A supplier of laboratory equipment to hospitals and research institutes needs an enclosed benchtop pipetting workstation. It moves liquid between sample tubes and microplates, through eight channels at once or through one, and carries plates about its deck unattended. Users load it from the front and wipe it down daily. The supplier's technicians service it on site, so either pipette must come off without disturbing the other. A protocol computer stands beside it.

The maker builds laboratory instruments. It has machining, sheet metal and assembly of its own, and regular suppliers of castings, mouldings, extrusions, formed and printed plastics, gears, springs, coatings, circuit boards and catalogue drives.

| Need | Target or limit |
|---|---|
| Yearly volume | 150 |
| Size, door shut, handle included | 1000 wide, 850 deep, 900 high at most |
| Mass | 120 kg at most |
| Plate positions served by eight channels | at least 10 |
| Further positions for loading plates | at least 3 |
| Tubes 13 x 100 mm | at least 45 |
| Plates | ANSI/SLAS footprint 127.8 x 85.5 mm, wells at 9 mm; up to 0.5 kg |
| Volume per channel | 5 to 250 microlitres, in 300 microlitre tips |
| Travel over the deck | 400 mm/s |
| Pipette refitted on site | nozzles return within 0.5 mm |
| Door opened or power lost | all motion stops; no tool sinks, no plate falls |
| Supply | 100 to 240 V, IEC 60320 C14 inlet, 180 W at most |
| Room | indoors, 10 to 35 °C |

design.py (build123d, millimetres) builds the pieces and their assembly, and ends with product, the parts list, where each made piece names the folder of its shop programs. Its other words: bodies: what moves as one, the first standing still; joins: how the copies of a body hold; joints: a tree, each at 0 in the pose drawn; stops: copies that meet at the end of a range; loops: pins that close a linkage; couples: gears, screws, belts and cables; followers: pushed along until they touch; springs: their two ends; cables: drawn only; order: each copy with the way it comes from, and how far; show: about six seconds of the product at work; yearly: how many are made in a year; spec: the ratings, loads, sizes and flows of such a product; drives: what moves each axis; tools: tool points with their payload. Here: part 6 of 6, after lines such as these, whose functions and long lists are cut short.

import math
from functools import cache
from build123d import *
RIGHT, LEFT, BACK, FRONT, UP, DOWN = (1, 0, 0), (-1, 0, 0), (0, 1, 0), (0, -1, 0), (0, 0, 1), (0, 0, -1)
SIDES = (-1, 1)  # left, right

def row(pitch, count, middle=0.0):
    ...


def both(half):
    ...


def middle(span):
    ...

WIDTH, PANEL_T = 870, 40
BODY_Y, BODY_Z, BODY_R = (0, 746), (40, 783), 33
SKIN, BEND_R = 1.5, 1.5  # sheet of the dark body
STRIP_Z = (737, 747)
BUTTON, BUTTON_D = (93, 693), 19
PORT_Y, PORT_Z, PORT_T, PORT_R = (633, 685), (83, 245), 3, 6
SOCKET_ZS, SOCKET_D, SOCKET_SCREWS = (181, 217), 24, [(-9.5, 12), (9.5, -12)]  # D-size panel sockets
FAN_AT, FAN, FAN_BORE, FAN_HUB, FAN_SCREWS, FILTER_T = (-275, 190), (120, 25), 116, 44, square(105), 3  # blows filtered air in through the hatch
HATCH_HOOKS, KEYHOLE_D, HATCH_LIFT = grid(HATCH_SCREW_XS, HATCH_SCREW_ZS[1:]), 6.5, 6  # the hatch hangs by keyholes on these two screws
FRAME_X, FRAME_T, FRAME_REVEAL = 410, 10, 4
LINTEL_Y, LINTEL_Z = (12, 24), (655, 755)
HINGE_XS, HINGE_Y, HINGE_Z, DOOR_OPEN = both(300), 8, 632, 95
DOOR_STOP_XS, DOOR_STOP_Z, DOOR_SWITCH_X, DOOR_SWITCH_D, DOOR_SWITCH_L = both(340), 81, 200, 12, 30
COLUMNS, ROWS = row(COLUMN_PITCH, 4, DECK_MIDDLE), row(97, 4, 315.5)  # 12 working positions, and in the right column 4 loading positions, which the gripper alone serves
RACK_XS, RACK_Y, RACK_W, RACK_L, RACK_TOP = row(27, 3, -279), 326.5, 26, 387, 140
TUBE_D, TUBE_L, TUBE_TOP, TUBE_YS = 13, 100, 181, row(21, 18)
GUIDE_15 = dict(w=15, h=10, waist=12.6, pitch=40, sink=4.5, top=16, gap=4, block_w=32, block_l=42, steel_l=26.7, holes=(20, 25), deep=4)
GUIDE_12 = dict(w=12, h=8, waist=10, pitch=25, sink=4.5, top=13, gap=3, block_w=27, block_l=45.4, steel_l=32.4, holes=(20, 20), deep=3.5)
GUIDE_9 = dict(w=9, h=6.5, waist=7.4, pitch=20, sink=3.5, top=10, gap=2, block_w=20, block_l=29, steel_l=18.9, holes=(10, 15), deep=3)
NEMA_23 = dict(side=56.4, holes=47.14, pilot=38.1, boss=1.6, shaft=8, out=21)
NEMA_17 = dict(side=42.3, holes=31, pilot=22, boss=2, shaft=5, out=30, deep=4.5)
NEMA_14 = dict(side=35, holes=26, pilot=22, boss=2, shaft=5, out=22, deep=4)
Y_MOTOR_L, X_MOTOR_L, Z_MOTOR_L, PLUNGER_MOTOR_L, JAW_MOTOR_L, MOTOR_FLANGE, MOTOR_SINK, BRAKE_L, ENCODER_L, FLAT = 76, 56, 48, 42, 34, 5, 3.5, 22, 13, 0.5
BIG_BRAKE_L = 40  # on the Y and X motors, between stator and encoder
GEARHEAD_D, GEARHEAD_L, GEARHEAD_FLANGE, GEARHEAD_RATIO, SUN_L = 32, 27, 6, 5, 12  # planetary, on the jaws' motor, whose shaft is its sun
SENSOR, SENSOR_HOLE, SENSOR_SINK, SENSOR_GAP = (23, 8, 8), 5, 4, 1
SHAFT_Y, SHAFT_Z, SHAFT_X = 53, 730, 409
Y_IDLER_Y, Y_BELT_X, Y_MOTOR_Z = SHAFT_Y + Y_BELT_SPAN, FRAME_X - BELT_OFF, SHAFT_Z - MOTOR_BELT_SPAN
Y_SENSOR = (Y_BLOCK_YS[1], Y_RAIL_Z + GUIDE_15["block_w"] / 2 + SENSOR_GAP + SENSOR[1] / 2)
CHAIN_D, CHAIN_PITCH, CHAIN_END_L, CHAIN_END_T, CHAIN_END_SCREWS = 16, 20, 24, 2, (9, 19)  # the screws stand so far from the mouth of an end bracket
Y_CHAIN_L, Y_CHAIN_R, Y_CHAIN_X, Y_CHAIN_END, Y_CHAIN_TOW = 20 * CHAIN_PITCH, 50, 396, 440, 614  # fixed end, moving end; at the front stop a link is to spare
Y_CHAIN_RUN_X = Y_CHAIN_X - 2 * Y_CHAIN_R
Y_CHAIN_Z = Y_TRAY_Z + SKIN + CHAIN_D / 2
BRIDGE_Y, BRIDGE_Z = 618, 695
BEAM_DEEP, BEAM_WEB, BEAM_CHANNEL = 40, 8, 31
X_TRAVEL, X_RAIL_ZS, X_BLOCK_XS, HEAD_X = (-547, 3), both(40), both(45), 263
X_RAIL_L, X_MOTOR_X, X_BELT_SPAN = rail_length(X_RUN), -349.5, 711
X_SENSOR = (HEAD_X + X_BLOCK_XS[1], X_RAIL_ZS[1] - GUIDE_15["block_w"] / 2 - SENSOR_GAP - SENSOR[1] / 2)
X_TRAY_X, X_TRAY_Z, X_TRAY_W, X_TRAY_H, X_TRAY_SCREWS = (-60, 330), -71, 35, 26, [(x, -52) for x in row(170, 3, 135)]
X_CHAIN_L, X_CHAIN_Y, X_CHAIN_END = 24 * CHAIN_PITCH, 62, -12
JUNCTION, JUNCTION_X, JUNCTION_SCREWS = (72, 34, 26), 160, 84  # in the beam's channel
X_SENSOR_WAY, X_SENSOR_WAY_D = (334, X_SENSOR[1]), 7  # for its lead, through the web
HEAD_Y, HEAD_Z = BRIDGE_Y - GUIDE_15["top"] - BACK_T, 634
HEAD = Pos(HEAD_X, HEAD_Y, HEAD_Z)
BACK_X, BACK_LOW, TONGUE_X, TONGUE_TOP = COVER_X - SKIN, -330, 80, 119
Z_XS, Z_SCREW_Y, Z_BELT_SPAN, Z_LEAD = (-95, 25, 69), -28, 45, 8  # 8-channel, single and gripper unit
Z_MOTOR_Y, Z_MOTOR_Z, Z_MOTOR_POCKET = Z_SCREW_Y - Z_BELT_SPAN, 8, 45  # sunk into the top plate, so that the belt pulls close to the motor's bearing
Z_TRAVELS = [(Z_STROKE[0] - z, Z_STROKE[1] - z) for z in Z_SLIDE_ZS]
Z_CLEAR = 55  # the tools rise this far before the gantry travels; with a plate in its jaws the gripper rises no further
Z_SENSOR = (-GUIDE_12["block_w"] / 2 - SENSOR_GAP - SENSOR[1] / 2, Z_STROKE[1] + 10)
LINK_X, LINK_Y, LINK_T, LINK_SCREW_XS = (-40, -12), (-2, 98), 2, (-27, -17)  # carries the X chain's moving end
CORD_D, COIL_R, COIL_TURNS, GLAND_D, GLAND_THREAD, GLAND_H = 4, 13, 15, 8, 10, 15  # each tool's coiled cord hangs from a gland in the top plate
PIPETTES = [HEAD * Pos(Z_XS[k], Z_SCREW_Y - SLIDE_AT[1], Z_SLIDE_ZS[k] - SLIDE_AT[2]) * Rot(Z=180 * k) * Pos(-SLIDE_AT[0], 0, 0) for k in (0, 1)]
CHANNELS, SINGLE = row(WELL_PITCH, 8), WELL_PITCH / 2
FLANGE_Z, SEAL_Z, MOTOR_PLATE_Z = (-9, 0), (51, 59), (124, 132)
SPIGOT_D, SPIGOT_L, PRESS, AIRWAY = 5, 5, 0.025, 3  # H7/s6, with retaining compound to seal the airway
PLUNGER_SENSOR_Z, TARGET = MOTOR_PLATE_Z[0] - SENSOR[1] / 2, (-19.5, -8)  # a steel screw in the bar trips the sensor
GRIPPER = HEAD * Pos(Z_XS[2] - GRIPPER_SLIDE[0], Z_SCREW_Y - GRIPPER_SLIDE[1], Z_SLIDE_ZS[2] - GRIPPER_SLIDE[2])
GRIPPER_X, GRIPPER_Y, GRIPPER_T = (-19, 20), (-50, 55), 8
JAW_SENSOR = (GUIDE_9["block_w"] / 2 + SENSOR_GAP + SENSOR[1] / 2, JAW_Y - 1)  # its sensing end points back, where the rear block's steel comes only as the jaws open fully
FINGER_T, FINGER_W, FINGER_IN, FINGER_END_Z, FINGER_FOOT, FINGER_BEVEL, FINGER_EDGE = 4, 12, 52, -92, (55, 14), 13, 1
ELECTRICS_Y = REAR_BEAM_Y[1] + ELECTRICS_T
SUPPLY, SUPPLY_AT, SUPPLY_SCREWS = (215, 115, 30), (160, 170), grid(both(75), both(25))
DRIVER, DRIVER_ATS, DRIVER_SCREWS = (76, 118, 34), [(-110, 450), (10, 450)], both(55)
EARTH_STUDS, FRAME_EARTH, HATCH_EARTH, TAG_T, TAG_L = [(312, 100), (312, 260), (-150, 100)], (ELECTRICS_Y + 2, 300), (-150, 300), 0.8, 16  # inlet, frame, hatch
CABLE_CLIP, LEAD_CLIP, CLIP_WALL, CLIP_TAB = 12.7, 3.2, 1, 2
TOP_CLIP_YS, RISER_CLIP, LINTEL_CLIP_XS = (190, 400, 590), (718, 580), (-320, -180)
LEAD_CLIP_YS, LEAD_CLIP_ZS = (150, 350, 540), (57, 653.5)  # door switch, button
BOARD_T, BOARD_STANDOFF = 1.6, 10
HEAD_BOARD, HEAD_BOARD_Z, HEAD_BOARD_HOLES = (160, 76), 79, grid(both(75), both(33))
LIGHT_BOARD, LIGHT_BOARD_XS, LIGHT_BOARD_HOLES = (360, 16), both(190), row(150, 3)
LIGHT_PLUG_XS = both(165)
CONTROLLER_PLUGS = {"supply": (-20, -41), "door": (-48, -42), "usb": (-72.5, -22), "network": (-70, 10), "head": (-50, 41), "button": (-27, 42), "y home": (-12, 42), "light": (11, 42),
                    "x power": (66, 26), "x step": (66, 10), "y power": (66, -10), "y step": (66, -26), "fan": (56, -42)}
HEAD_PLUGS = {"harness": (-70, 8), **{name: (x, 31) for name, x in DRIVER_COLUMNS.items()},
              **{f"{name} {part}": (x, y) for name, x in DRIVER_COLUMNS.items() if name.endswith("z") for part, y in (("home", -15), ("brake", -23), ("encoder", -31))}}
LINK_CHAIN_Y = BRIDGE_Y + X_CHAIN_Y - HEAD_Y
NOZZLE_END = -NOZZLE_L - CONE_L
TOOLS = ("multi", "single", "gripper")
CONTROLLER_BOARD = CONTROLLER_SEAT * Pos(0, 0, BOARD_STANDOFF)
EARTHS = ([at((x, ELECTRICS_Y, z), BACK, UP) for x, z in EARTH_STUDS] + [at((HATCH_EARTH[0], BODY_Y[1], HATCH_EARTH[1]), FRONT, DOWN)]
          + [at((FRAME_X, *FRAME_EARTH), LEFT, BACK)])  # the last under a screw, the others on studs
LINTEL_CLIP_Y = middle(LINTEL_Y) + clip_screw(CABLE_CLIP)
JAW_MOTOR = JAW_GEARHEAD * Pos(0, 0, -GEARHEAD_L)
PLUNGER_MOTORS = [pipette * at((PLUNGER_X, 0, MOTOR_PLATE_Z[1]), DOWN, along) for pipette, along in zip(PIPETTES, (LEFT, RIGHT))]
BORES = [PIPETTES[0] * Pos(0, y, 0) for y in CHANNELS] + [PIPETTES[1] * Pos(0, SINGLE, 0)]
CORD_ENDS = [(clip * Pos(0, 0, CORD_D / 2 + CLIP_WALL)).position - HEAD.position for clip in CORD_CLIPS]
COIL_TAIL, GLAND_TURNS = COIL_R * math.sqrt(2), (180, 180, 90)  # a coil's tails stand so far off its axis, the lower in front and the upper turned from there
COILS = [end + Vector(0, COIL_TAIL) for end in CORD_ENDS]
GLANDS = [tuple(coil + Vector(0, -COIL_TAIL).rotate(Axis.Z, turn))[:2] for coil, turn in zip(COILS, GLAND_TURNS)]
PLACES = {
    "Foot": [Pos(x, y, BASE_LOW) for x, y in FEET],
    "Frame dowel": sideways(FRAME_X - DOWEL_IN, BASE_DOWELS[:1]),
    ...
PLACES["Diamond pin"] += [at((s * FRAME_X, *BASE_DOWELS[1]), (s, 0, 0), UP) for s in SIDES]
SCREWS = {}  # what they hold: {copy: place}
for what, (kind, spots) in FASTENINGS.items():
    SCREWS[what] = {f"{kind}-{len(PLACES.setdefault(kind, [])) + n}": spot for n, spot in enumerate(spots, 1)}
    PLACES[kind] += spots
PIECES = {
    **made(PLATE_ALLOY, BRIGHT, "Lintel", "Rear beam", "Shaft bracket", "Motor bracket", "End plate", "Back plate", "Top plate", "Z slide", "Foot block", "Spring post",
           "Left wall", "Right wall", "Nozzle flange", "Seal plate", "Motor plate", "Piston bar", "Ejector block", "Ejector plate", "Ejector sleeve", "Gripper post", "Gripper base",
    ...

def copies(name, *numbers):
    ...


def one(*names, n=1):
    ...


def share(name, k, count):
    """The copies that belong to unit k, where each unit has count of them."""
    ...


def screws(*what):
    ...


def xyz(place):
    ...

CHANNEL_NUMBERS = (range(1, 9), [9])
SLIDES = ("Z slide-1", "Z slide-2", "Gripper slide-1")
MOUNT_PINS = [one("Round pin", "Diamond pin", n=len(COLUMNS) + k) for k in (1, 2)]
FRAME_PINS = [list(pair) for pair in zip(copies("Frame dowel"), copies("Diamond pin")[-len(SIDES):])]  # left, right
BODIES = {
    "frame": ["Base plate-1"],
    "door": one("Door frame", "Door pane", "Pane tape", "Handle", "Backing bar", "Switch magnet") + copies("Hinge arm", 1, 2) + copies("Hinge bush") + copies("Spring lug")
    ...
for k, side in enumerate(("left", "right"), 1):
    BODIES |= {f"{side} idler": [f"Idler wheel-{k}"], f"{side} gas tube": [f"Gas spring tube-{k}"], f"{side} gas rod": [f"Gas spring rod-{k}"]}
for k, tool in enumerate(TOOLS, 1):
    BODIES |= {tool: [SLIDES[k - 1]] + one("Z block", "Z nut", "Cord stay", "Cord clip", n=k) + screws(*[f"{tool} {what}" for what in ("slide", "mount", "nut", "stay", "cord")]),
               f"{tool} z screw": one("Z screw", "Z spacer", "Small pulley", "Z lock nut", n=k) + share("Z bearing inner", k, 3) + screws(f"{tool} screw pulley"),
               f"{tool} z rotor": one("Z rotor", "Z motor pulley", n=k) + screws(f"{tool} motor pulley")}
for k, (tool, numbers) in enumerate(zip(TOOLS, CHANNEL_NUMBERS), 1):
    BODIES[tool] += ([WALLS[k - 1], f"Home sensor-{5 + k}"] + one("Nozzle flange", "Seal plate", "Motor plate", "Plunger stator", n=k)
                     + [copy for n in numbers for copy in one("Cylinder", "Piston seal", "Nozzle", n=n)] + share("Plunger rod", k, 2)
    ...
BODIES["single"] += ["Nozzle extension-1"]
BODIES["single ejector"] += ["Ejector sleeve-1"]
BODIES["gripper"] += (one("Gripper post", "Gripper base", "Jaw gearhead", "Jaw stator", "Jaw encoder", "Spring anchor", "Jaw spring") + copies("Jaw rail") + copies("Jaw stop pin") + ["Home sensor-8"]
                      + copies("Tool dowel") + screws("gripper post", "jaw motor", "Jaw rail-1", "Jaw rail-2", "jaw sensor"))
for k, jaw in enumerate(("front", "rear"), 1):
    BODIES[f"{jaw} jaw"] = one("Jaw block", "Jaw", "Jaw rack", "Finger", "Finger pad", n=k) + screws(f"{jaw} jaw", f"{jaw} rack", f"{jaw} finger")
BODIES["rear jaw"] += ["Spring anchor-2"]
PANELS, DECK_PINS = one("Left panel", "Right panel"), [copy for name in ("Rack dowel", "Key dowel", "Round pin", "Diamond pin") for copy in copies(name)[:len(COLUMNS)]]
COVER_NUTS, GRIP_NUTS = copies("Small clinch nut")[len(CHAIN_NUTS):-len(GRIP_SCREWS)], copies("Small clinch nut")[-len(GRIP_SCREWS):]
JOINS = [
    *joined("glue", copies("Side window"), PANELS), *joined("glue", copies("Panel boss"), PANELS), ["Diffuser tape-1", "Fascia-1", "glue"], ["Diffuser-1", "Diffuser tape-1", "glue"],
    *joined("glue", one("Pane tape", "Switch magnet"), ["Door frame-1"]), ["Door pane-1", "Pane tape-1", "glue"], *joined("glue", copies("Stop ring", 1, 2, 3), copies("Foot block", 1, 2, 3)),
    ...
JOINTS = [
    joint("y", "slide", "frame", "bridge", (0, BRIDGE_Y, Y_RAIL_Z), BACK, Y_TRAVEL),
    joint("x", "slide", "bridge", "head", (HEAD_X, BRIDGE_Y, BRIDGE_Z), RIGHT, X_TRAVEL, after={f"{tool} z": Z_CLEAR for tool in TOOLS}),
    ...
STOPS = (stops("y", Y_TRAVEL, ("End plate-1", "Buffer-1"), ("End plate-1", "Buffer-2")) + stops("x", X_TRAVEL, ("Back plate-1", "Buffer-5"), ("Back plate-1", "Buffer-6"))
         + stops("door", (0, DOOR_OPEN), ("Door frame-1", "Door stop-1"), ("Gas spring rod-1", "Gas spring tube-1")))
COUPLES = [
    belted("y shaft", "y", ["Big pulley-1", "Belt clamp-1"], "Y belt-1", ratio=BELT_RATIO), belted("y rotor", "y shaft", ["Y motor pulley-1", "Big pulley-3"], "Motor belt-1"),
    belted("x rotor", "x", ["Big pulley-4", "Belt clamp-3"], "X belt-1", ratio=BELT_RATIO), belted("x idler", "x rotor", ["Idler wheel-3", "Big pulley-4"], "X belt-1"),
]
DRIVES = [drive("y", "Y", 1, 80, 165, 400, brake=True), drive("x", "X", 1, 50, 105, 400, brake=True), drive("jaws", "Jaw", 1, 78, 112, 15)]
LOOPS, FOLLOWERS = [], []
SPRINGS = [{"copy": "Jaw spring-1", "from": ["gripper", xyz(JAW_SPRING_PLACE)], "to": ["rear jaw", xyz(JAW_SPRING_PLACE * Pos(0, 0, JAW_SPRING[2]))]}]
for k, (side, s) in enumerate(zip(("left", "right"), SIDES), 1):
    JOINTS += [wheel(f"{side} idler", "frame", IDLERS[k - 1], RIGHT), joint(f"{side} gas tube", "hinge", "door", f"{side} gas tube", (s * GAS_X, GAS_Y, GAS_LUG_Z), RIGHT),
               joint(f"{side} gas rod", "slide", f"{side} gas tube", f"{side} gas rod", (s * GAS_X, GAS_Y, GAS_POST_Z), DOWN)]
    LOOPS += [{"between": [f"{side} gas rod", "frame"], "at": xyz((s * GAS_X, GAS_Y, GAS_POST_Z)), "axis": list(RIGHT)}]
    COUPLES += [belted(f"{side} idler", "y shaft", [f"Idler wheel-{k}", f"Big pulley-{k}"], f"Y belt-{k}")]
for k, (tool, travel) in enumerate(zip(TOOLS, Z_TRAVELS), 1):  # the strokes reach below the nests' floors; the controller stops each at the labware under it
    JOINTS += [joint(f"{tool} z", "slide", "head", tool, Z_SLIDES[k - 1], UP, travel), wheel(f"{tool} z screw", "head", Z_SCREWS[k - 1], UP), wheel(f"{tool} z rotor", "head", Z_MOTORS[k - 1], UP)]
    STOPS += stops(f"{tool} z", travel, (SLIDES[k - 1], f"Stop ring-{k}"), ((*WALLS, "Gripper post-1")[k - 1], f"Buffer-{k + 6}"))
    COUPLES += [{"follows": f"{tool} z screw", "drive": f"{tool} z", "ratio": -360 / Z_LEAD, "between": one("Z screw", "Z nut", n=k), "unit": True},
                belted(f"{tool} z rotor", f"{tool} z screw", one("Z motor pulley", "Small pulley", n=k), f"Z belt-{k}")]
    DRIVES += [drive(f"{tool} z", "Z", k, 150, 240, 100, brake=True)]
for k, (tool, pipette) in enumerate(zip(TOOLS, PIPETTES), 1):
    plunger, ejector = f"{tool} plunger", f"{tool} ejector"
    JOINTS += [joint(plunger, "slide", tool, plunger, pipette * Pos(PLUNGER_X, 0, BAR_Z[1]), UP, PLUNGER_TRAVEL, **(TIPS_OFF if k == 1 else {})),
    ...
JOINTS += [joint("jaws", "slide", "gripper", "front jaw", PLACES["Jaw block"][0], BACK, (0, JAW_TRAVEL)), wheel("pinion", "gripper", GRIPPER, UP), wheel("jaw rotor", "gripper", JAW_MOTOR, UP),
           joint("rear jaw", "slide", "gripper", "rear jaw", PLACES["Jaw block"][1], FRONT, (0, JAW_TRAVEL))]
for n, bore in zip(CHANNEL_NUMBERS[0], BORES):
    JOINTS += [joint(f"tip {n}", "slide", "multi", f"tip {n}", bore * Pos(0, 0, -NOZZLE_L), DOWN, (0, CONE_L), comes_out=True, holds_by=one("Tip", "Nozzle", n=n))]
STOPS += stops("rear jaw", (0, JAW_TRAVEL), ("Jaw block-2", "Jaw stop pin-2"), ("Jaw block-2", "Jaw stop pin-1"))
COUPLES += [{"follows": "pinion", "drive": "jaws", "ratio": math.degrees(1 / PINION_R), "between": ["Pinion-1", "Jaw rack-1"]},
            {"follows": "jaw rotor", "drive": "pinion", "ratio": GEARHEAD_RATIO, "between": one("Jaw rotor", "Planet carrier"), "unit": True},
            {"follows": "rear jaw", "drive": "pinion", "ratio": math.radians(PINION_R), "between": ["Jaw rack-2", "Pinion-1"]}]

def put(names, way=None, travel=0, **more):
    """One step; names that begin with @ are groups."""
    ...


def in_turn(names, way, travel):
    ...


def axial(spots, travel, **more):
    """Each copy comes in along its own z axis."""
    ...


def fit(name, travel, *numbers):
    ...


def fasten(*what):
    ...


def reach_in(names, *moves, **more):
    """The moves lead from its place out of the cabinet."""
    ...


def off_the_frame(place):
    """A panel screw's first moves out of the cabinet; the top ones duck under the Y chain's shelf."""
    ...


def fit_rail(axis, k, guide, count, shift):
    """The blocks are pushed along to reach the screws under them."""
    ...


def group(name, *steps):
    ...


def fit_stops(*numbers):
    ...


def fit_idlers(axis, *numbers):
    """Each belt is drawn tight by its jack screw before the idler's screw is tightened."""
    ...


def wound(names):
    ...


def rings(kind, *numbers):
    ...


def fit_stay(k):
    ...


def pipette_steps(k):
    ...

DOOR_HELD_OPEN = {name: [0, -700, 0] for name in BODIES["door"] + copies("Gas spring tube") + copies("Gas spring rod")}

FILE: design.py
# Set screws, shoulder screws and all screws of the bridge and the head go in with medium threadlocker.
ORDER = [step for steps in (
    put("Base plate-1"), put(copies("Foot"), DOWN, 20), put(FRAME_PINS[0], LEFT, 15), put(FRAME_PINS[1], RIGHT, 15), put("Left frame-1", LEFT, 20), put("Right frame-1", RIGHT, 20),
    put(one("Lintel", "Rear beam"), UP, 200), fasten("frame"), put("Liner-1", FRONT, 60), fasten("liner"),
    group("electrics", put("Electrics plate-1"), fit("Big clinch nut", 10), fasten("earth studs"),
          put(["Power supply-1"] + copies("Earth tag", 1, 2, 3) + copies("Stepper driver") + copies("Board standoff", *range(1, 7)), BACK, 20), fit("Earth nut", 15, 1, 2, 3),
          put("Controller board-1", BACK, 20), fasten("supply", "drivers", "controller")),
    put("@electrics", BACK, 80), fasten("electrics"), fit("Earth tag", 15, 5), fasten("frame earth"),
    put("Deck plate-1", UP, 40), fasten("deck"), put(copies("Deck rail") + DECK_PINS, UP, 30), fasten("deck rails"),
    fit_rail("Y", 1, GUIDE_15, 2, (0, -160, 0)), fit_rail("Y", 2, GUIDE_15, 2, (0, -160, 0)), fit_idlers("Y", 1, 2),
    fit("Home sensor", 15, 1), fasten("Y sensor"), fit("Cable clip", 20), fit("Lead clip", 15), axial(SCREWS["clips"], 30), fit_stops(1, 2, 3, 4),
    group("y motor", put(one("Y stator", "Y rotor", "Y brake", "Y encoder")), fit("Y motor pulley", 25), fasten("Y motor pulley")),
    group("y drive", put("Motor bracket-1"), put(rings("Shaft", 3), RIGHT, 12), put("@y motor", LEFT, 35), fasten("Y motor"), put("Cross shaft-1", RIGHT, 430),
          group("motor belt", put("Big pulley-3"), wound("Motor belt-1")), put("@motor belt", RIGHT, 420),
          *[group(f"bracket {k}", put(f"Shaft bracket-{k}"), put(rings("Shaft", k), way, 12)) + in_turn([f"@bracket {k}", f"Shaft spacer-{k}", f"Big pulley-{k}"], way, 45)
            for k, way in ((1, LEFT), (2, RIGHT))], fasten("shaft pulleys")),
    put("@y drive", UP, 180), fasten("brackets"), fit("Light board", 15), fasten("lights"),
    *[group(f"end plate {k}", put(f"End plate-{k}"), fit("Belt clamp", 20, k), put(screws("Y clamps")[2 * k - 2:2 * k], (s, 0, 0), 22)) + put(f"@end plate {k}", (-s, 0, 0), 30)
      for k, s in enumerate(SIDES, 1)], fasten("Y blocks"),
    group("bridge", put("Bridge beam-1"), fit_idlers("X", 3), put("Beam shim-1", LEFT, 20), put("Beam shim-2", RIGHT, 20),
          fit_rail("X", 1, GUIDE_15, 2, (-200, 0, 0)), fit_rail("X", 2, GUIDE_15, 2, (-200, 0, 0)), fit_stops(5, 6), fit("Home sensor", 15, 2),
          group("x tray", put("X tray-1"), fit("Small clinch nut", 10, 3, 4)), put("@x tray", BACK, 20), fasten("X sensor", "X tray"),
          put("Chain end-2", UP, 30), put("Junction box-1", BACK, 40), fasten("X chain", "junction box"),
          group("chain arm", put("Chain arm-1"), fit("Small clinch nut", 10, 7, 8), put("Chain end-4", FRONT, 35), axial(SCREWS["bridge chain"], 35)),
          put("@chain arm", UP, 20), fasten("chain arm")),
    reach_in("@bridge", (0, -3, 0), (0, 0, 170)), fit("Beam dowel", 50), axial(SCREWS["end plates"], 50), wound(copies("Y belt")),
    group("x motor", put(one("X stator", "X rotor", "X brake", "X encoder")), fit("Big pulley", 25, 4), fasten("X motor pulley")), put("@x motor", BACK, 60), fasten("X motor"),
    group("back plate", put("Back plate-1"), put(copies("Foot block", 1, 2, 3), FRONT, 20), fit("Belt clamp", 20, 3), fasten("foot blocks", "X clamp"), put(rings("Z", 1, 4, 7), UP, 12),
          *[fit_rail("Z", k, GUIDE_12, 1, (0, 0, -70)) for k in (1, 2, 3)], put(copies("Stop ring", 1, 2, 3), UP, 10), fit("Home sensor", 15, 3, 4, 5), fasten("Z sensors")),
    put("@back plate", FRONT, 40), fasten("X blocks"), wound("X belt-1"),
    *[group(f"{tool} slide", put(slide), put(pins, FRONT, 12)) for tool, slide, pins in zip(TOOLS, SLIDES, MOUNT_PINS)], pipette_steps(1), pipette_steps(2),
    group("gripper slide", put(SLIDES[2]), fit("Tool dowel", 12)),
    group("gripper", put("Gripper base-1"), put(one("Jaw gearhead", "Planet carrier", "Jaw stator", "Jaw rotor", "Jaw encoder"), UP, 40), put("Gripper post-1", UP, 20), fasten("gripper post", "jaw motor"),
          fit_rail("Jaw", 1, GUIDE_9, 1, (0, -23, 0)), fit_rail("Jaw", 2, GUIDE_9, 1, (0, 23, 0)), put(copies("Jaw stop pin") + one("Spring anchor", "Pinion"), DOWN, 30), fasten("pinion"),
          fit("Home sensor", 12, 8), fasten("jaw sensor"), group("rear jaw", put("Jaw-2"), fit("Spring anchor", 12, 2)),
          in_turn(["Jaw-1", "@rear jaw"], DOWN, 20), fasten("front jaw", "rear jaw"), put(copies("Jaw rack", 1, 2), DOWN, 20), put(copies("Finger"), DOWN, 20),
          fasten("front rack", "rear rack", "front finger", "rear finger"), put("Finger pad-1", BACK, 10), put("Finger pad-2", FRONT, 10), put("Jaw spring-1", LEFT, 15),
          fit_stay(3), put("@gripper slide", LEFT, 12), fasten("gripper mount")),
    # Each rail is pressed against its seat's edge, and each slide's lip against its block, while the screws are tightened.
    *[put(f"@{unit}", FRONT, 130) + fasten(f"{tool} slide") + put(one("Z screw", "Z nut", n=k), UP, 350) + fasten(f"{tool} nut")
      for k, (tool, unit) in enumerate(zip(TOOLS, ("multi slide", "single slide", "gripper")), 1)], fit_stops(7, 8, 9),
    group("top plate", put("Top plate-1"), fit("Cord gland", 15), *[put(one("Z stator", "Z rotor", "Z brake", "Z encoder", n=k), DOWN, 40) for k in (1, 2, 3)], fit("Motor washer", 10),
          fasten("Z motors"), put(copies("Z motor pulley"), UP, 25), fasten(*[f"{tool} motor pulley" for tool in TOOLS])),
    reach_in("@top plate", (0, 0, 5), (-2, 0, 0), (0, 0, 39), (0, -30, 0), (0, 0, 200)), reach_in(screws("top plate"), (0, 0, 24), (0, -12, 0), (0, 0, 150)),
    put(rings("Z", 2, 5, 8), UP, 45), put(rings("Z", 3, 6, 9), UP, 45), put(copies("Bearing cap", 1, 2, 3) + copies("Z spacer", 1, 2, 3), UP, 35),
    fasten("bearing caps"), *[group(f"z belt {k}", put(f"Small pulley-{k}"), wound(f"Z belt-{k}")) + put(f"@z belt {k}", UP, 30) for k in (1, 2, 3)],
    put(copies("Z lock nut", 1, 2, 3), UP, 12), fasten(*[f"{tool} screw pulley" for tool in TOOLS]),
    fit("Board standoff", 15, 7, 8, 9, 10), reach_in("Head board-1", (0, -3, 0), (0, 0, 120)), axial(SCREWS["head board"], 130),
    group("chain link", put("Chain link-1"), fit("Small clinch nut", 10, 5, 6), fit("Chain end", 20, 3), fasten("head chain")), put("@chain link", UP, 40), fasten("chain link"),
    # The pipettes go on last, so that either comes off alone once the cover is off and its cord is unclipped and unplugged.
    *[put(f"@{tool}", FRONT, 130) + fasten(f"{tool} mount") for tool in TOOLS[:2]],
    put("Head cover-1", FRONT, 140), fasten("head cover"),
    group("y tray", put("Y tray-1"), fit("Small clinch nut", 10, 1, 2)), reach_in("@y tray", (0, -20, 0), (0, 0, 40)), fasten("Y tray"), fit("Chain end", 30, 1), fasten("Y chain"),
    fit("Port standoff", 15),
    group("ports", put("Port plate-1"), put(one("Mains inlet", "USB socket", "Network socket"), RIGHT, 35), fasten("ports")), put("@ports", RIGHT, 35), fasten("port plate"),
    put("Terminal guard-1", BACK, 40), fasten("guard"),
    group("sill", put("Sill-1"), put(copies("Door stop") + ["Door switch-1"], FRONT, 35), put("Switch nut-1", BACK, 35)), put("@sill", FRONT, 70), fasten("sill"),
    group("door", put("Door frame-1"), in_turn(one("Pane tape", "Door pane"), BACK, 30), put("Handle-1", FRONT, 20),
          put(one("Backing bar", "Switch magnet") + copies("Pane clip") + copies("Hinge arm", 1, 2) + copies("Spring lug"), BACK, 20),
          fasten("handle", "pane clips", "door fittings"), fit("Door magnet", 15), fit("Hinge bush", 15), put(copies("Hinge fork", 1, 2), UP, 30), fit("Hinge pin", 35)),
    put("Spring post-1", RIGHT, 20), put("Spring post-2", LEFT, 20), fasten("spring posts"), put("@door", FRONT, 60),
    *[reach_in(screws("forks")[2 * k - 2:2 * k], (0, 0, -45), (0, 130, 0), (s * 200, 0, 0))
      + [step for names in (one("Gas spring tube", "Gas spring rod", n=k), share("Gas spring pin", k, 2)) for step in reach_in(names, (-s * 20, 0, 0), (0, 150, 0), (s * 100, 0, 0))]
      for k, s in enumerate(SIDES, 1)],
    group("fascia", put("Fascia-1"), fit("Fascia boss", 10), in_turn(one("Diffuser tape", "Diffuser"), BACK, 10)), reach_in("@fascia", (0, 0, 3), (0, -4, 0), (0, 0, 220)), fasten("fascia"),
    reach_in(screws("fascia bosses"), (0, 70, 0), (0, 0, 150)),
    put("Roof-1", UP, 50), fasten("roof"),
    group("rear", put("Rear cover-1"), put(COVER_NUTS, FRONT, 10)), put("@rear", BACK, 60), fasten("rear cover", "hatch hooks"),
    group("hatch", put("Rear hatch-1"), put("Hatch stud-1", BACK, 15), fit("Earth tag", 15, 4), fit("Earth nut", 15, 4), put(GRIP_NUTS, FRONT, 10), fit("Hatch grip", 25), fasten("grips"),
          put("Fan filter-1", BACK, 10), put("Fan-1", FRONT, 10), fasten("fan"), fit("Fan nut", 10)),
    reach_in("@hatch", (0, 0, HATCH_LIFT), (0, 40, 0)), fasten("hatch"),
    group("left side", put("Left panel-1"), put(["Side window-1"] + share("Panel boss", 1, 5), RIGHT, 45), fit("Insert", 15, 1, 2, 3, 4, 5)), put("@left side", LEFT, 50),
    group("right side", put("Right panel-1"), put(["Side window-2"] + share("Panel boss", 2, 5), LEFT, 45), fit("Insert", 15, 6, 7, 8, 9, 10), put("Power button-1", RIGHT, 40),
          put("Button nut-1", LEFT, 35)), put("@right side", RIGHT, 50),
    *[reach_in(name, *off_the_frame(place), (0, 300 - place.position.Y, 0), (0, 0, 350 - place.position.Z), (0, -400, 0), aside=DOOR_HELD_OPEN) for name, place in SCREWS["panels"].items()],
    *[group(f"carrier {k}", put(f"Carrier-{k}"), put(share("Nest spring", k, 4), UP, 20), put(share("Nest", k, 4), UP, 25), fasten(f"nests {k}")) for k in (1, 2, 3, 4)],
    *[reach_in(names, (0, 0, lift), (0, -600, 0), aside=DOOR_HELD_OPEN)
      for names, lift in (*[(f"@carrier {k}", 40) for k in (1, 2, 3, 4)], (copies("Thumb screw"), 50), (copies("Tip", *CHANNEL_NUMBERS[0]), -15),
                          (copies("Tube rack") + one("Tip rack", "Deep-well plate"), 45), (copies("Tube"), 70))],
) for step in steps]


# ================================================================ cables
def bent(body, d, corners, frame=Location()):
    """Points and directions along a line whose corners are rounded to 3.2 cable diameters."""
    line = [(frame * Pos(p)).position for p in corners]
    ways = [(b - a).normalized() for a, b in zip(line, line[1:])]
    points = [(line[0], ways[0])]
    for corner, before, after in zip(line[1:], ways, ways[1:]):
        back = 3.2 * d * math.tan(math.radians(before.get_angle(after)) / 2)
        points += [(corner - before * back, before), (corner + after * back, after)]
    return [[body, xyz(p), xyz(way)] for p, way in points + [(line[-1], ways[-1])]]


def coiled(axis, zs, start):
    """The coil of a tool's cord, in the head, from under its gland round to above its clip."""
    quarters = 4 * COIL_TURNS - 1 - start // 90
    rise = 4 * (zs[1] - zs[0]) / quarters
    spots = [HEAD * Pos(axis.X, axis.Y, zs[0] + rise * k / 4) * Rot(Z=start + 45 + 90 * k) for k in range(quarters + 1)]
    return [["head", xyz(spot * Pos(0, -COIL_R, 0)), xyz((Plane(spot).x_dir * 2 * math.pi * COIL_R + Vector(0, 0, rise)).normalized())] for spot in spots]


def cable(d, through, finish="black rubber"):
    return {"d": d, "finish": finish, "through": through}


def lead(d, *corners, body="frame", frame=Location(), finish="black rubber"):
    return cable(d, bent(body, d, corners, frame), finish)


def from_controller(plug, lane, pin=0):
    """Out of a plug of the controller, as far back as the lane."""
    x, y, z = (CONTROLLER_BOARD * Pos(CONTROLLER_PLUGS[plug][0] + pin, CONTROLLER_PLUGS[plug][1], BOARD_T)).position
    return (x, y, z), (x, lane, z)


def from_jack(plug, turn):
    """Out of a jack at the controller's edge, and along the board's face as far as the turn."""
    x, y, z = (CONTROLLER_BOARD * Pos(*CONTROLLER_PLUGS[plug], BOARD_T + 6)).position
    return (x, y, z), (turn, y, z)


def up_the_corner(side, out, aside, x, z):
    """From height z through the clip of a rear corner, round the idler at x, and into the clip at the top. out and aside: its place in the bundle."""
    wall, (y, clip), high = side * (CLIP_X + out), RISER_CLIP, Y_CHAIN_Z + aside
    return (wall, y + aside, z), (wall, y + aside, clip + 20), (x, BODY_Y[1] - 8, 640), (x, BODY_Y[1] - 8, high), (x, 665, high), (wall, TOP_CLIP_YS[-1] + 25, high)


def from_head_board(plug, lane, dip=0):
    """Out of a plug of the head board, and over to its way down through the top plate."""
    x, z = HEAD_PLUGS[plug][0], HEAD_BOARD_Z + HEAD_PLUGS[plug][1]
    return (x, -BOARD_STANDOFF - BOARD_T, z), (x, -24, z), (*lane, z - dip)


COIL_R, MAINS_X, SUPPLY_X = 13, WIDTH / 2 - 24, SUPPLY_AT[0] + SUPPLY[0] / 2 - 2
SUPPLY_ZS, TERMINAL_Y = row(9.5, 9, SUPPLY_AT[1]), ELECTRICS_Y + 17  # L, N, earth, three of 0 V, three of 24 V
Y_DRIVER_X, X_DRIVER_X = (x + DRIVER[0] / 2 for x, _ in DRIVER_ATS)
X_CHAIN_Z, CHANNEL_Z = BRIDGE_Z + X_TRAY_Z + SKIN + CHAIN_D / 2, BRIDGE_Z - BEAM_CHANNEL + 3
CLIP_X, LEAD_X, LINTEL_CLIP_Z = FRAME_X - CLIP_WALL - CABLE_CLIP / 2, FRAME_X - CLIP_WALL - LEAD_CLIP / 2, LINTEL_Z[1] + CLIP_WALL + CABLE_CLIP / 2
TAG_ENDS = [tuple((tag * Pos(0, TAG_L, 2)).position) for tag in EARTHS]
X_CHAIN_AT, X_CHAIN_TOP, X_CHAIN_TOW = BRIDGE_Y + X_CHAIN_Y, HEAD_Z + TONGUE_TOP - CHAIN_D / 2, HEAD_X + LINK_X[1]
X_CHAIN_R = (X_CHAIN_TOP - X_CHAIN_Z) / 2
X_CHAIN_LOOP = round((X_CHAIN_END + X_CHAIN_TOW + X_CHAIN_L - math.pi * X_CHAIN_R) / 2, 1)
Y_CHAIN_LOOP = round((Y_CHAIN_END + Y_CHAIN_TOW - Y_CHAIN_L + math.pi * Y_CHAIN_R) / 2, 1)
BOX_X, BOX_Y, BEHIND_BEAM = row(JUNCTION[0], 2, JUNCTION_X), BRIDGE_Y + BEAM_WEB + 16, BRIDGE_Y + BEAM_DEEP + 7
LIGHT_LINK_X = LIGHT_BOARD_XS[1] + LIGHT_PLUG_XS[0]
CABLES = [
    *[lead(2.5, (MAINS_X, y, z), (380, y, z), (300, TERMINAL_Y, end), (SUPPLY_X, TERMINAL_Y, end), finish=f"{colour} plastic")
      for (y, z), end, colour in zip(((652, 138), (666, 138), (659, 115)), SUPPLY_ZS, ("brown", "blue", "green"))],
    *[lead(2.5, *corners, finish="green plastic") for corners in (
        ((MAINS_X, 659, 111), (380, 659, 111), (350, *TAG_ENDS[0][1:]), TAG_ENDS[0]), (TAG_ENDS[1], (TAG_ENDS[4][0], *TAG_ENDS[1][1:]), TAG_ENDS[4]),
        (TAG_ENDS[2], (-90, *TAG_ENDS[2][1:]), (-90, *TAG_ENDS[3][1:]), TAG_ENDS[3]))],
    *[lead(2.5, *from_controller("supply", 680, pin), (240 - pin, 680, 300), (out, TERMINAL_Y, 260), (out, TERMINAL_Y, end), (SUPPLY_X, TERMINAL_Y, end), finish=f"{colour} plastic")
      for pin, out, end, colour in ((2.5, 280, SUPPLY_ZS[8], "red"), (-2.5, 286, SUPPLY_ZS[5], "black"))],
    *[lead(4, *from_jack(plug, x), (x, middle(PORT_Y), z), (WIDTH / 2 - 26, middle(PORT_Y), z), finish="grey plastic") for plug, x, z in zip(("usb", "network"), (360, 375), SOCKET_ZS)],
    *[lead(4, *from_controller(plug, 684), (90, TERMINAL_Y, z), (X_DRIVER_X, TERMINAL_Y, z)) for plug, z in (("x power", 426), ("x step", 410))],
    *[lead(4, *from_controller(plug, 684), (110, 684, low), (x, TERMINAL_Y, low), (x, TERMINAL_Y, z), (Y_DRIVER_X, TERMINAL_Y, z))
      for plug, low, x, z in (("y power", 380, -44, 426), ("y step", 370, -52, 410))],
    *[lead(d, (Y_DRIVER_X, TERMINAL_Y, z), (turn, TERMINAL_Y, z), (turn, TERMINAL_Y, up), *up_the_corner(-1, out, aside, x, up), (-CLIP_X - out, TOP_CLIP_YS[0] - 20, Y_CHAIN_Z + aside),
           *[(u, LINTEL_CLIP_Y - out, w) for u, w in ((-CLIP_X - out, LINTEL_CLIP_Z), (drop, LINTEL_CLIP_Z), (drop, low))], (end, SHAFT_Y, low), (end, SHAFT_Y, Y_MOTOR_Z - plug))
      for d, z, turn, up, out, aside, x, drop, low, end, plug in ((6, 485, -50, 530, 2, 0, -383, -155, 632, -77, NEMA_23["side"] / 2), (3, 465, -42, 540, -3, -2, -376, -144, 650, -88 - BIG_BRAKE_L, 15))],
    lead(3.5, *from_controller("light", 684), (209, 684, 548), *up_the_corner(-1, -3, 2, -371, 548), (3 - CLIP_X, TOP_CLIP_YS[0] - 20, Y_CHAIN_Z + 2), (-371, 60, 770),
         *[(LIGHT_BOARD_XS[0] + LIGHT_PLUG_XS[0], 9, z) for z in (766, STRIP_Z[1])]),
    lead(3.5, *[(x, 9, z) for x, z in ((-LIGHT_LINK_X, STRIP_Z[1]), (-LIGHT_LINK_X, 762), (LIGHT_LINK_X, 762), (LIGHT_LINK_X, STRIP_Z[1]))]),
    lead(2.5, *from_controller("door", 680), (340, 690, 358), (340, 690, 120), *[(x, y, LEAD_CLIP_ZS[0]) for x, y in ((LEAD_X, 690), (LEAD_X, 60), (240, 60))],
         (DOOR_SWITCH_X, 45, DOOR_STOP_Z), (DOOR_SWITCH_X, DOOR_SWITCH_L, DOOR_STOP_Z)),
    lead(2.5, *from_controller("button", 684), (247, 684, 520), (LEAD_X, 695, 520), *[(LEAD_X, y, LEAD_CLIP_ZS[1]) for y in (695, 130)], (388, BUTTON[0], 660), (388, *BUTTON), (WIDTH / 2 - 32, *BUTTON)),
    lead(2.5, *from_controller("y home", 692), (232, 692, 528), (406, 700, 528), (406, 700, Y_SENSOR[1]), (406, Y_SENSOR[0] + SENSOR[0] / 2, Y_SENSOR[1])),
    *[lead(6, *start, *up_the_corner(1, out, 0, x, start[-1][2]), (CLIP_X + out, TOP_CLIP_YS[-1] - 25, Y_CHAIN_Z), *[(Y_CHAIN_X + out, y, Y_CHAIN_Z) for y in (500, Y_CHAIN_END)])
      for start, out, x in ((from_controller("head", 690), 3.1, 383), (((X_DRIVER_X, TERMINAL_Y, 480), (80, TERMINAL_Y, 480), (80, TERMINAL_Y, 538), (300, TERMINAL_Y, 538)), -3.1, 376))],
    # The fan's lead hangs in a loop, so that the hatch can be set down before it is unplugged.
    lead(3, *from_controller("fan", 690), (164, 690, 320), (-60, 690, 320), (-60, 690, 130), (-170, 690, 130), *[(x, BODY_Y[1] - 16, FAN_AT[1]) for x in (-170, FAN_AT[0] + FAN[0] / 2)]),
    cable(CHAIN_D, [["frame", [Y_CHAIN_X, Y_CHAIN_END, Y_CHAIN_Z], list(FRONT)], ["bridge", [Y_CHAIN_X, Y_CHAIN_LOOP, Y_CHAIN_Z], list(FRONT)],
                    ["bridge", [Y_CHAIN_X - Y_CHAIN_R, Y_CHAIN_LOOP - Y_CHAIN_R, Y_CHAIN_Z], list(LEFT)],
                    *[["bridge", [Y_CHAIN_RUN_X, y, Y_CHAIN_Z], list(BACK)] for y in (Y_CHAIN_LOOP, Y_CHAIN_TOW)]], "black plastic"),
    *[lead(6, (Y_CHAIN_RUN_X + out, Y_CHAIN_TOW + 2, Y_CHAIN_Z), (Y_CHAIN_RUN_X + out, 642 + out / 2, Y_CHAIN_Z), *[(271 + out, BEHIND_BEAM + out / 2, z) for z in (Y_CHAIN_Z, BRIDGE_Z - 2 * out)],
           (225, BOX_Y, BRIDGE_Z - 2 * out), (BOX_X[1], BOX_Y, BRIDGE_Z - 2 * out), body="bridge") for out in both(3.1)],
    *[lead(d, (BOX_X[0], BOX_Y, z), (-170, BOX_Y, z), (-280, y, BRIDGE_Z), (X_MOTOR_X + plug, y, BRIDGE_Z), body="bridge")
      for d, z, y, plug in ((5, BRIDGE_Z, 678, NEMA_23["side"] / 2), (3, BRIDGE_Z + 10, 689 + BIG_BRAKE_L, 15))],
    lead(2.5, (BOX_X[1], BOX_Y, 708), (215, BOX_Y, 708), *[(x, y, BRIDGE_Z + X_SENSOR[1]) for x, y in ((235, BOX_Y), (X_SENSOR_WAY[0], BOX_Y), (X_SENSOR_WAY[0], 613), (X_SENSOR[0] + SENSOR[0] / 2, 613))],
         body="bridge"),
    lead(5, (BOX_X[0], BOX_Y, BRIDGE_Z - 10), (100, BOX_Y, BRIDGE_Z - 10), (40, 652, CHANNEL_Z), (-10, 652, CHANNEL_Z), (-65, X_CHAIN_AT, CHANNEL_Z + 3), (-65, X_CHAIN_AT, X_CHAIN_Z),
         (X_CHAIN_END, X_CHAIN_AT, X_CHAIN_Z), body="bridge"),
    cable(CHAIN_D, [["bridge", [X_CHAIN_END, X_CHAIN_AT, X_CHAIN_Z], list(RIGHT)], ["head", [X_CHAIN_LOOP, X_CHAIN_AT, X_CHAIN_Z], list(RIGHT)],
                    ["head", [X_CHAIN_LOOP + X_CHAIN_R, X_CHAIN_AT, X_CHAIN_Z + X_CHAIN_R], list(UP)],
                    *[["head", [x, X_CHAIN_AT, X_CHAIN_TOP], list(LEFT)] for x in (X_CHAIN_LOOP, X_CHAIN_TOW)]], "black plastic"),
    lead(5, (LINK_X[1], LINK_CHAIN_Y, 110), (-40, LINK_CHAIN_Y, 110), (-70, LINK_CHAIN_Y, 128), (-70, -40, 128), (-70, -40, HEAD_BOARD_Z + HEAD_PLUGS["harness"][1]),
         from_head_board("harness", (0, 0))[0], body="head", frame=HEAD),
]
Z_MOTOR_END = Z_MOTOR_Z - Z_MOTOR_L
for tool, x, (lane_x, lane_y, *step), (*home, cross) in zip(TOOLS, Z_XS, ((-50, -105, 3.5, 0), (-12, -105, -3.5, 0), (97, -66, 0, 3.5)), ((-48, -46, -30), (-19, -46, -70), (100, -42, -30))):
    for n, (plug, d, z, half) in enumerate(((f"{tool} z", 3, Z_MOTOR_END + 4, NEMA_17["side"] / 2), (f"{tool} z brake", 2, Z_MOTOR_END - BRAKE_L / 2, NEMA_17["side"] / 2 - 0.5),
                                            (f"{tool} z encoder", 2.5, Z_MOTOR_END - BRAKE_L - ENCODER_L / 2, 15))):
        lane = (lane_x + n * step[0], lane_y + n * step[1])
        forward = [(lane[0], -105, z)] if lane_y > -105 else []
        CABLES += [lead(d, *from_head_board(plug, lane, dip=20), (*lane, z), *forward, (x, -105, z), (x, Z_MOTOR_Y - half, z), body="head", frame=HEAD)]
    sensor_x = x + Z_SENSOR[0]
    CABLES += [lead(2, *from_head_board(f"{tool} z home", home), (*home, cross), (home[0], -4, cross), (sensor_x, -4, cross), (sensor_x, -4, Z_SENSOR[1] + SENSOR[0] / 2), body="head", frame=HEAD)]
# A coil holds 1.17 m of cord. It is 58 long when closed, 65 with its tool at the top and 215 at the bottom; gland and clip take its pull off the plugs.
COIL_SHORT = 65
for tool, motor, length, gland, turn, coil, end, travel in zip(TOOLS, PLUNGER_MOTORS + [JAW_MOTOR], (PLUNGER_MOTOR_L, PLUNGER_MOTOR_L, JAW_MOTOR_L), GLANDS, GLAND_TURNS, COILS, CORD_ENDS, Z_TRAVELS):
    plug, low = (motor * Pos(0, -NEMA_14["side"] / 2, 4 - length)).position - HEAD.position, end.Z + 4 + COIL_R
    high = low + travel[1] + COIL_SHORT
    CABLES += [cable(CORD_D, bent("head", CORD_D, [*from_head_board(tool, gland), (*gland, high + COIL_R)], HEAD) + coiled(coil, (high, low), turn)
                     + bent(tool, CORD_D, [(end.X, end.Y, low - COIL_R), (end.X, end.Y, plug.Z), plug], HEAD))]
for tool, pipette, s in zip(TOOLS, PIPETTES, SIDES):
    top = MOTOR_PLATE_Z[1] + PLUNGER_MOTOR_L - 4
    CABLES += [lead(2, (-23, s * SENSOR[0] / 2, PLUNGER_SENSOR_Z), (-23, s * 50, PLUNGER_SENSOR_Z), (-23, s * 50, top), (-23, s * 38, top), (-12.5, s * 27, top),
                    (-12.5, s * NEMA_14["side"] / 2, top), body=tool, frame=pipette)]
JAW_LEAD_Y = 13
JAW_PLUG_Z, JAW_ENCODER_Z = (GRIPPER_T + GEARHEAD_L + JAW_MOTOR_L + up for up in (-4, ENCODER_L / 2 + 2.5))
CABLES += [lead(2, *corners, (x, -27, JAW_PLUG_Z), (x, -NEMA_14["side"] / 2, JAW_PLUG_Z), body="gripper", frame=GRIPPER) for x, corners in (
    (5, [(JAW_SENSOR[0], JAW_SENSOR[1] - SENSOR[0] / 2, -4), (JAW_SENSOR[0], JAW_LEAD_Y, -4), (28, JAW_LEAD_Y, -4), (28, JAW_LEAD_Y, JAW_PLUG_Z), (28, -27, JAW_PLUG_Z)]),
    (-4, [(-4, -15, JAW_ENCODER_Z), (-4, -27, JAW_ENCODER_Z)]))]


# ================================================================ the product
def over(tool, x, y):
    """The X and Y that bring a tool over a point of the deck."""
    return {"x": round(x - tool.position.X, 1), "y": round(y - tool.position.Y, 1)}


product = {
    "name": "Enclosed benchtop pipetting workstation",
    "yearly": 150,
    "pieces": PIECES,
    "bodies": BODIES,
    "joins": JOINS,

    "joints": JOINTS,
    "stops": STOPS,
    "loops": LOOPS,
    "couples": COUPLES,
    "followers": FOLLOWERS,
    "springs": SPRINGS,
    "drives": DRIVES,
    "tools": [{"on": "Finger pad-1", "at": xyz(GRIPPER * Pos(0, 0, FINGER_END_Z)), "payload_kg": 0.5},
              {"on": "Nozzle flange-1", "at": xyz(PIPETTES[0] * Pos(0, 0, NOZZLE_END)), "payload_kg": 0.02},
              {"on": "Nozzle-9", "at": xyz(PLACES["Nozzle"][-1] * Pos(0, 0, NOZZLE_END)), "payload_kg": 0.01}],
    # Mains: 100-240 V from the inlet (switch, fuse T 3.15 A, insulated receptacles) by three 1 mm2 wires to the supply's terminals, under their guard.
    # Earth: from the inlet to a stud of its own on the bare electrics plate, and from two more studs to the frame and the hatch. Screws on masked seats bond the other plates and sheets.
    # 24 V, 8.8 A: from the supply by two 1.5 mm2 wires to the controller.
    # 24 V logic rail, fused 1.5 A: converters, sensors, relay coils, fan (0.08 A) and light boards (0.15 A; the last plug is spare).
    # 24 V drive rail, 7.2 A: through two force-guided 8 A relays in series, and then a transistor that ramps it up once their contacts have closed; fused 3 A to X, 3 A to Y, 5 A to the head.
    # Each relay's coil runs through the push button and a contact of its own in the door switch; either cuts all eight drives, the brakes fall, and the jaws' spring keeps its plate.
    # The processor reads both door contacts, both relays and the rail back, and lets the coils pull in only after a start command and if all agree.
    # 5 V, 0.5 A: one converter on the controller and one on the head board, for the processors, the head's encoders and the RS-485 link.
    # TVS arrays stand behind the USB jack and behind the plugs at both ends of the link.
    # Each 4.2 A driver also feeds its motor's brake (0.4 A), through two cores of the motor's cable and plug; the brake falls with the drive rail.
    # Y motor (2.8 A), brake and encoder: first 4.2 A driver, two cables up the left rear corner. Y home sensor, button, door switch, lights, fan, USB, network: one cable each from the controller.
    # X motor (2.8 A), brake and encoder: second 4.2 A driver, through the Y chain and the junction box. X home sensor: junction box, harness, controller.
    # Head board: the harness (both 24 V rails, 0 V, RS-485) through both chains. Timers of its processor step six 2 A drivers (40 kHz at most) and count four encoders; three brake outputs share a 1 A fuse.
    # Each driver has its own enable line and its own current line: the motor's rated current to seat or strip tips and open the jaws, about half to run, and a quarter at rest. Any driver's fault stops the run.
    # A resting Z axis hangs on its fallen brake, a plunger on its self-locking screw, and the idle jaws lie shut on their spring; the head then gives off 4 W, and about 10 W at work.
    # Z motors (1.4 A), brakes (0.2 A), encoders and home sensors: one cable each from the head board.
    # Plunger motors (1.2 A), jaw motor (0.8 A), their home sensors and the jaws' encoder, which tells whether a plate is held: one coiled cord a tool from the head board, and short leads on.
    "cables": CABLES,
    "order": ORDER,
    "show": [
        {"light": True, "seconds": 0.3},
        {"move": {"multi z": Z_CLEAR, "single z": Z_CLEAR, "gripper z": Z_CLEAR}, "seconds": 0.6},
        {"move": over(BORES[-1], RACK_XS[-1], RACK_Y + TUBE_YS[10]), "seconds": 1.3},
        {"move": {"single z": -40}, "seconds": 1},
        {"move": {"single plunger": 12}, "seconds": 0.6},
        {"move": {"single z": Z_CLEAR}, "seconds": 1},
        {"move": over(PIPETTES[0], COLUMNS[2] + SINGLE, ROWS[0]), "seconds": 1.2},
        {"move": {"multi z": -50}, "seconds": 1.1},
        {"move": {"multi plunger": 20}, "seconds": 1},
        {"move": {"multi z": Z_CLEAR}, "seconds": 1.1},
        {"move": over(GRIPPER, COLUMNS[2], ROWS[0]), "seconds": 0.5},
        {"move": {"gripper z": -50}, "seconds": 1.1},
        {"move": {"jaws": 9.5}, "seconds": 0.7},
        {"move": {"jaws": 0}, "seconds": 0.7},
        {"move": {"gripper z": 0, "multi z": 0, "single z": 0, "multi plunger": 0, "single plunger": 0}, "seconds": 1},
        {"move": {"x": 0, "y": 0}, "seconds": 1},
        {"move": {"door": DOOR_OPEN}, "seconds": 1},
    ],
    "spec": {"grams": 104000, "size": [WIDTH, None, 790], "volts": 230, "watts": 180,
             # The airway of one channel, from its cone to the room under the piston.
             "flows": [{"of": "air", "bar": 0.1, "in": xyz(BORES[0] * Pos(0, 0, NOZZLE_END + 1)), "out": xyz(BORES[0] * Pos(0, 0, SPIGOT_L + 2)), "bore": AIRWAY}]},
}
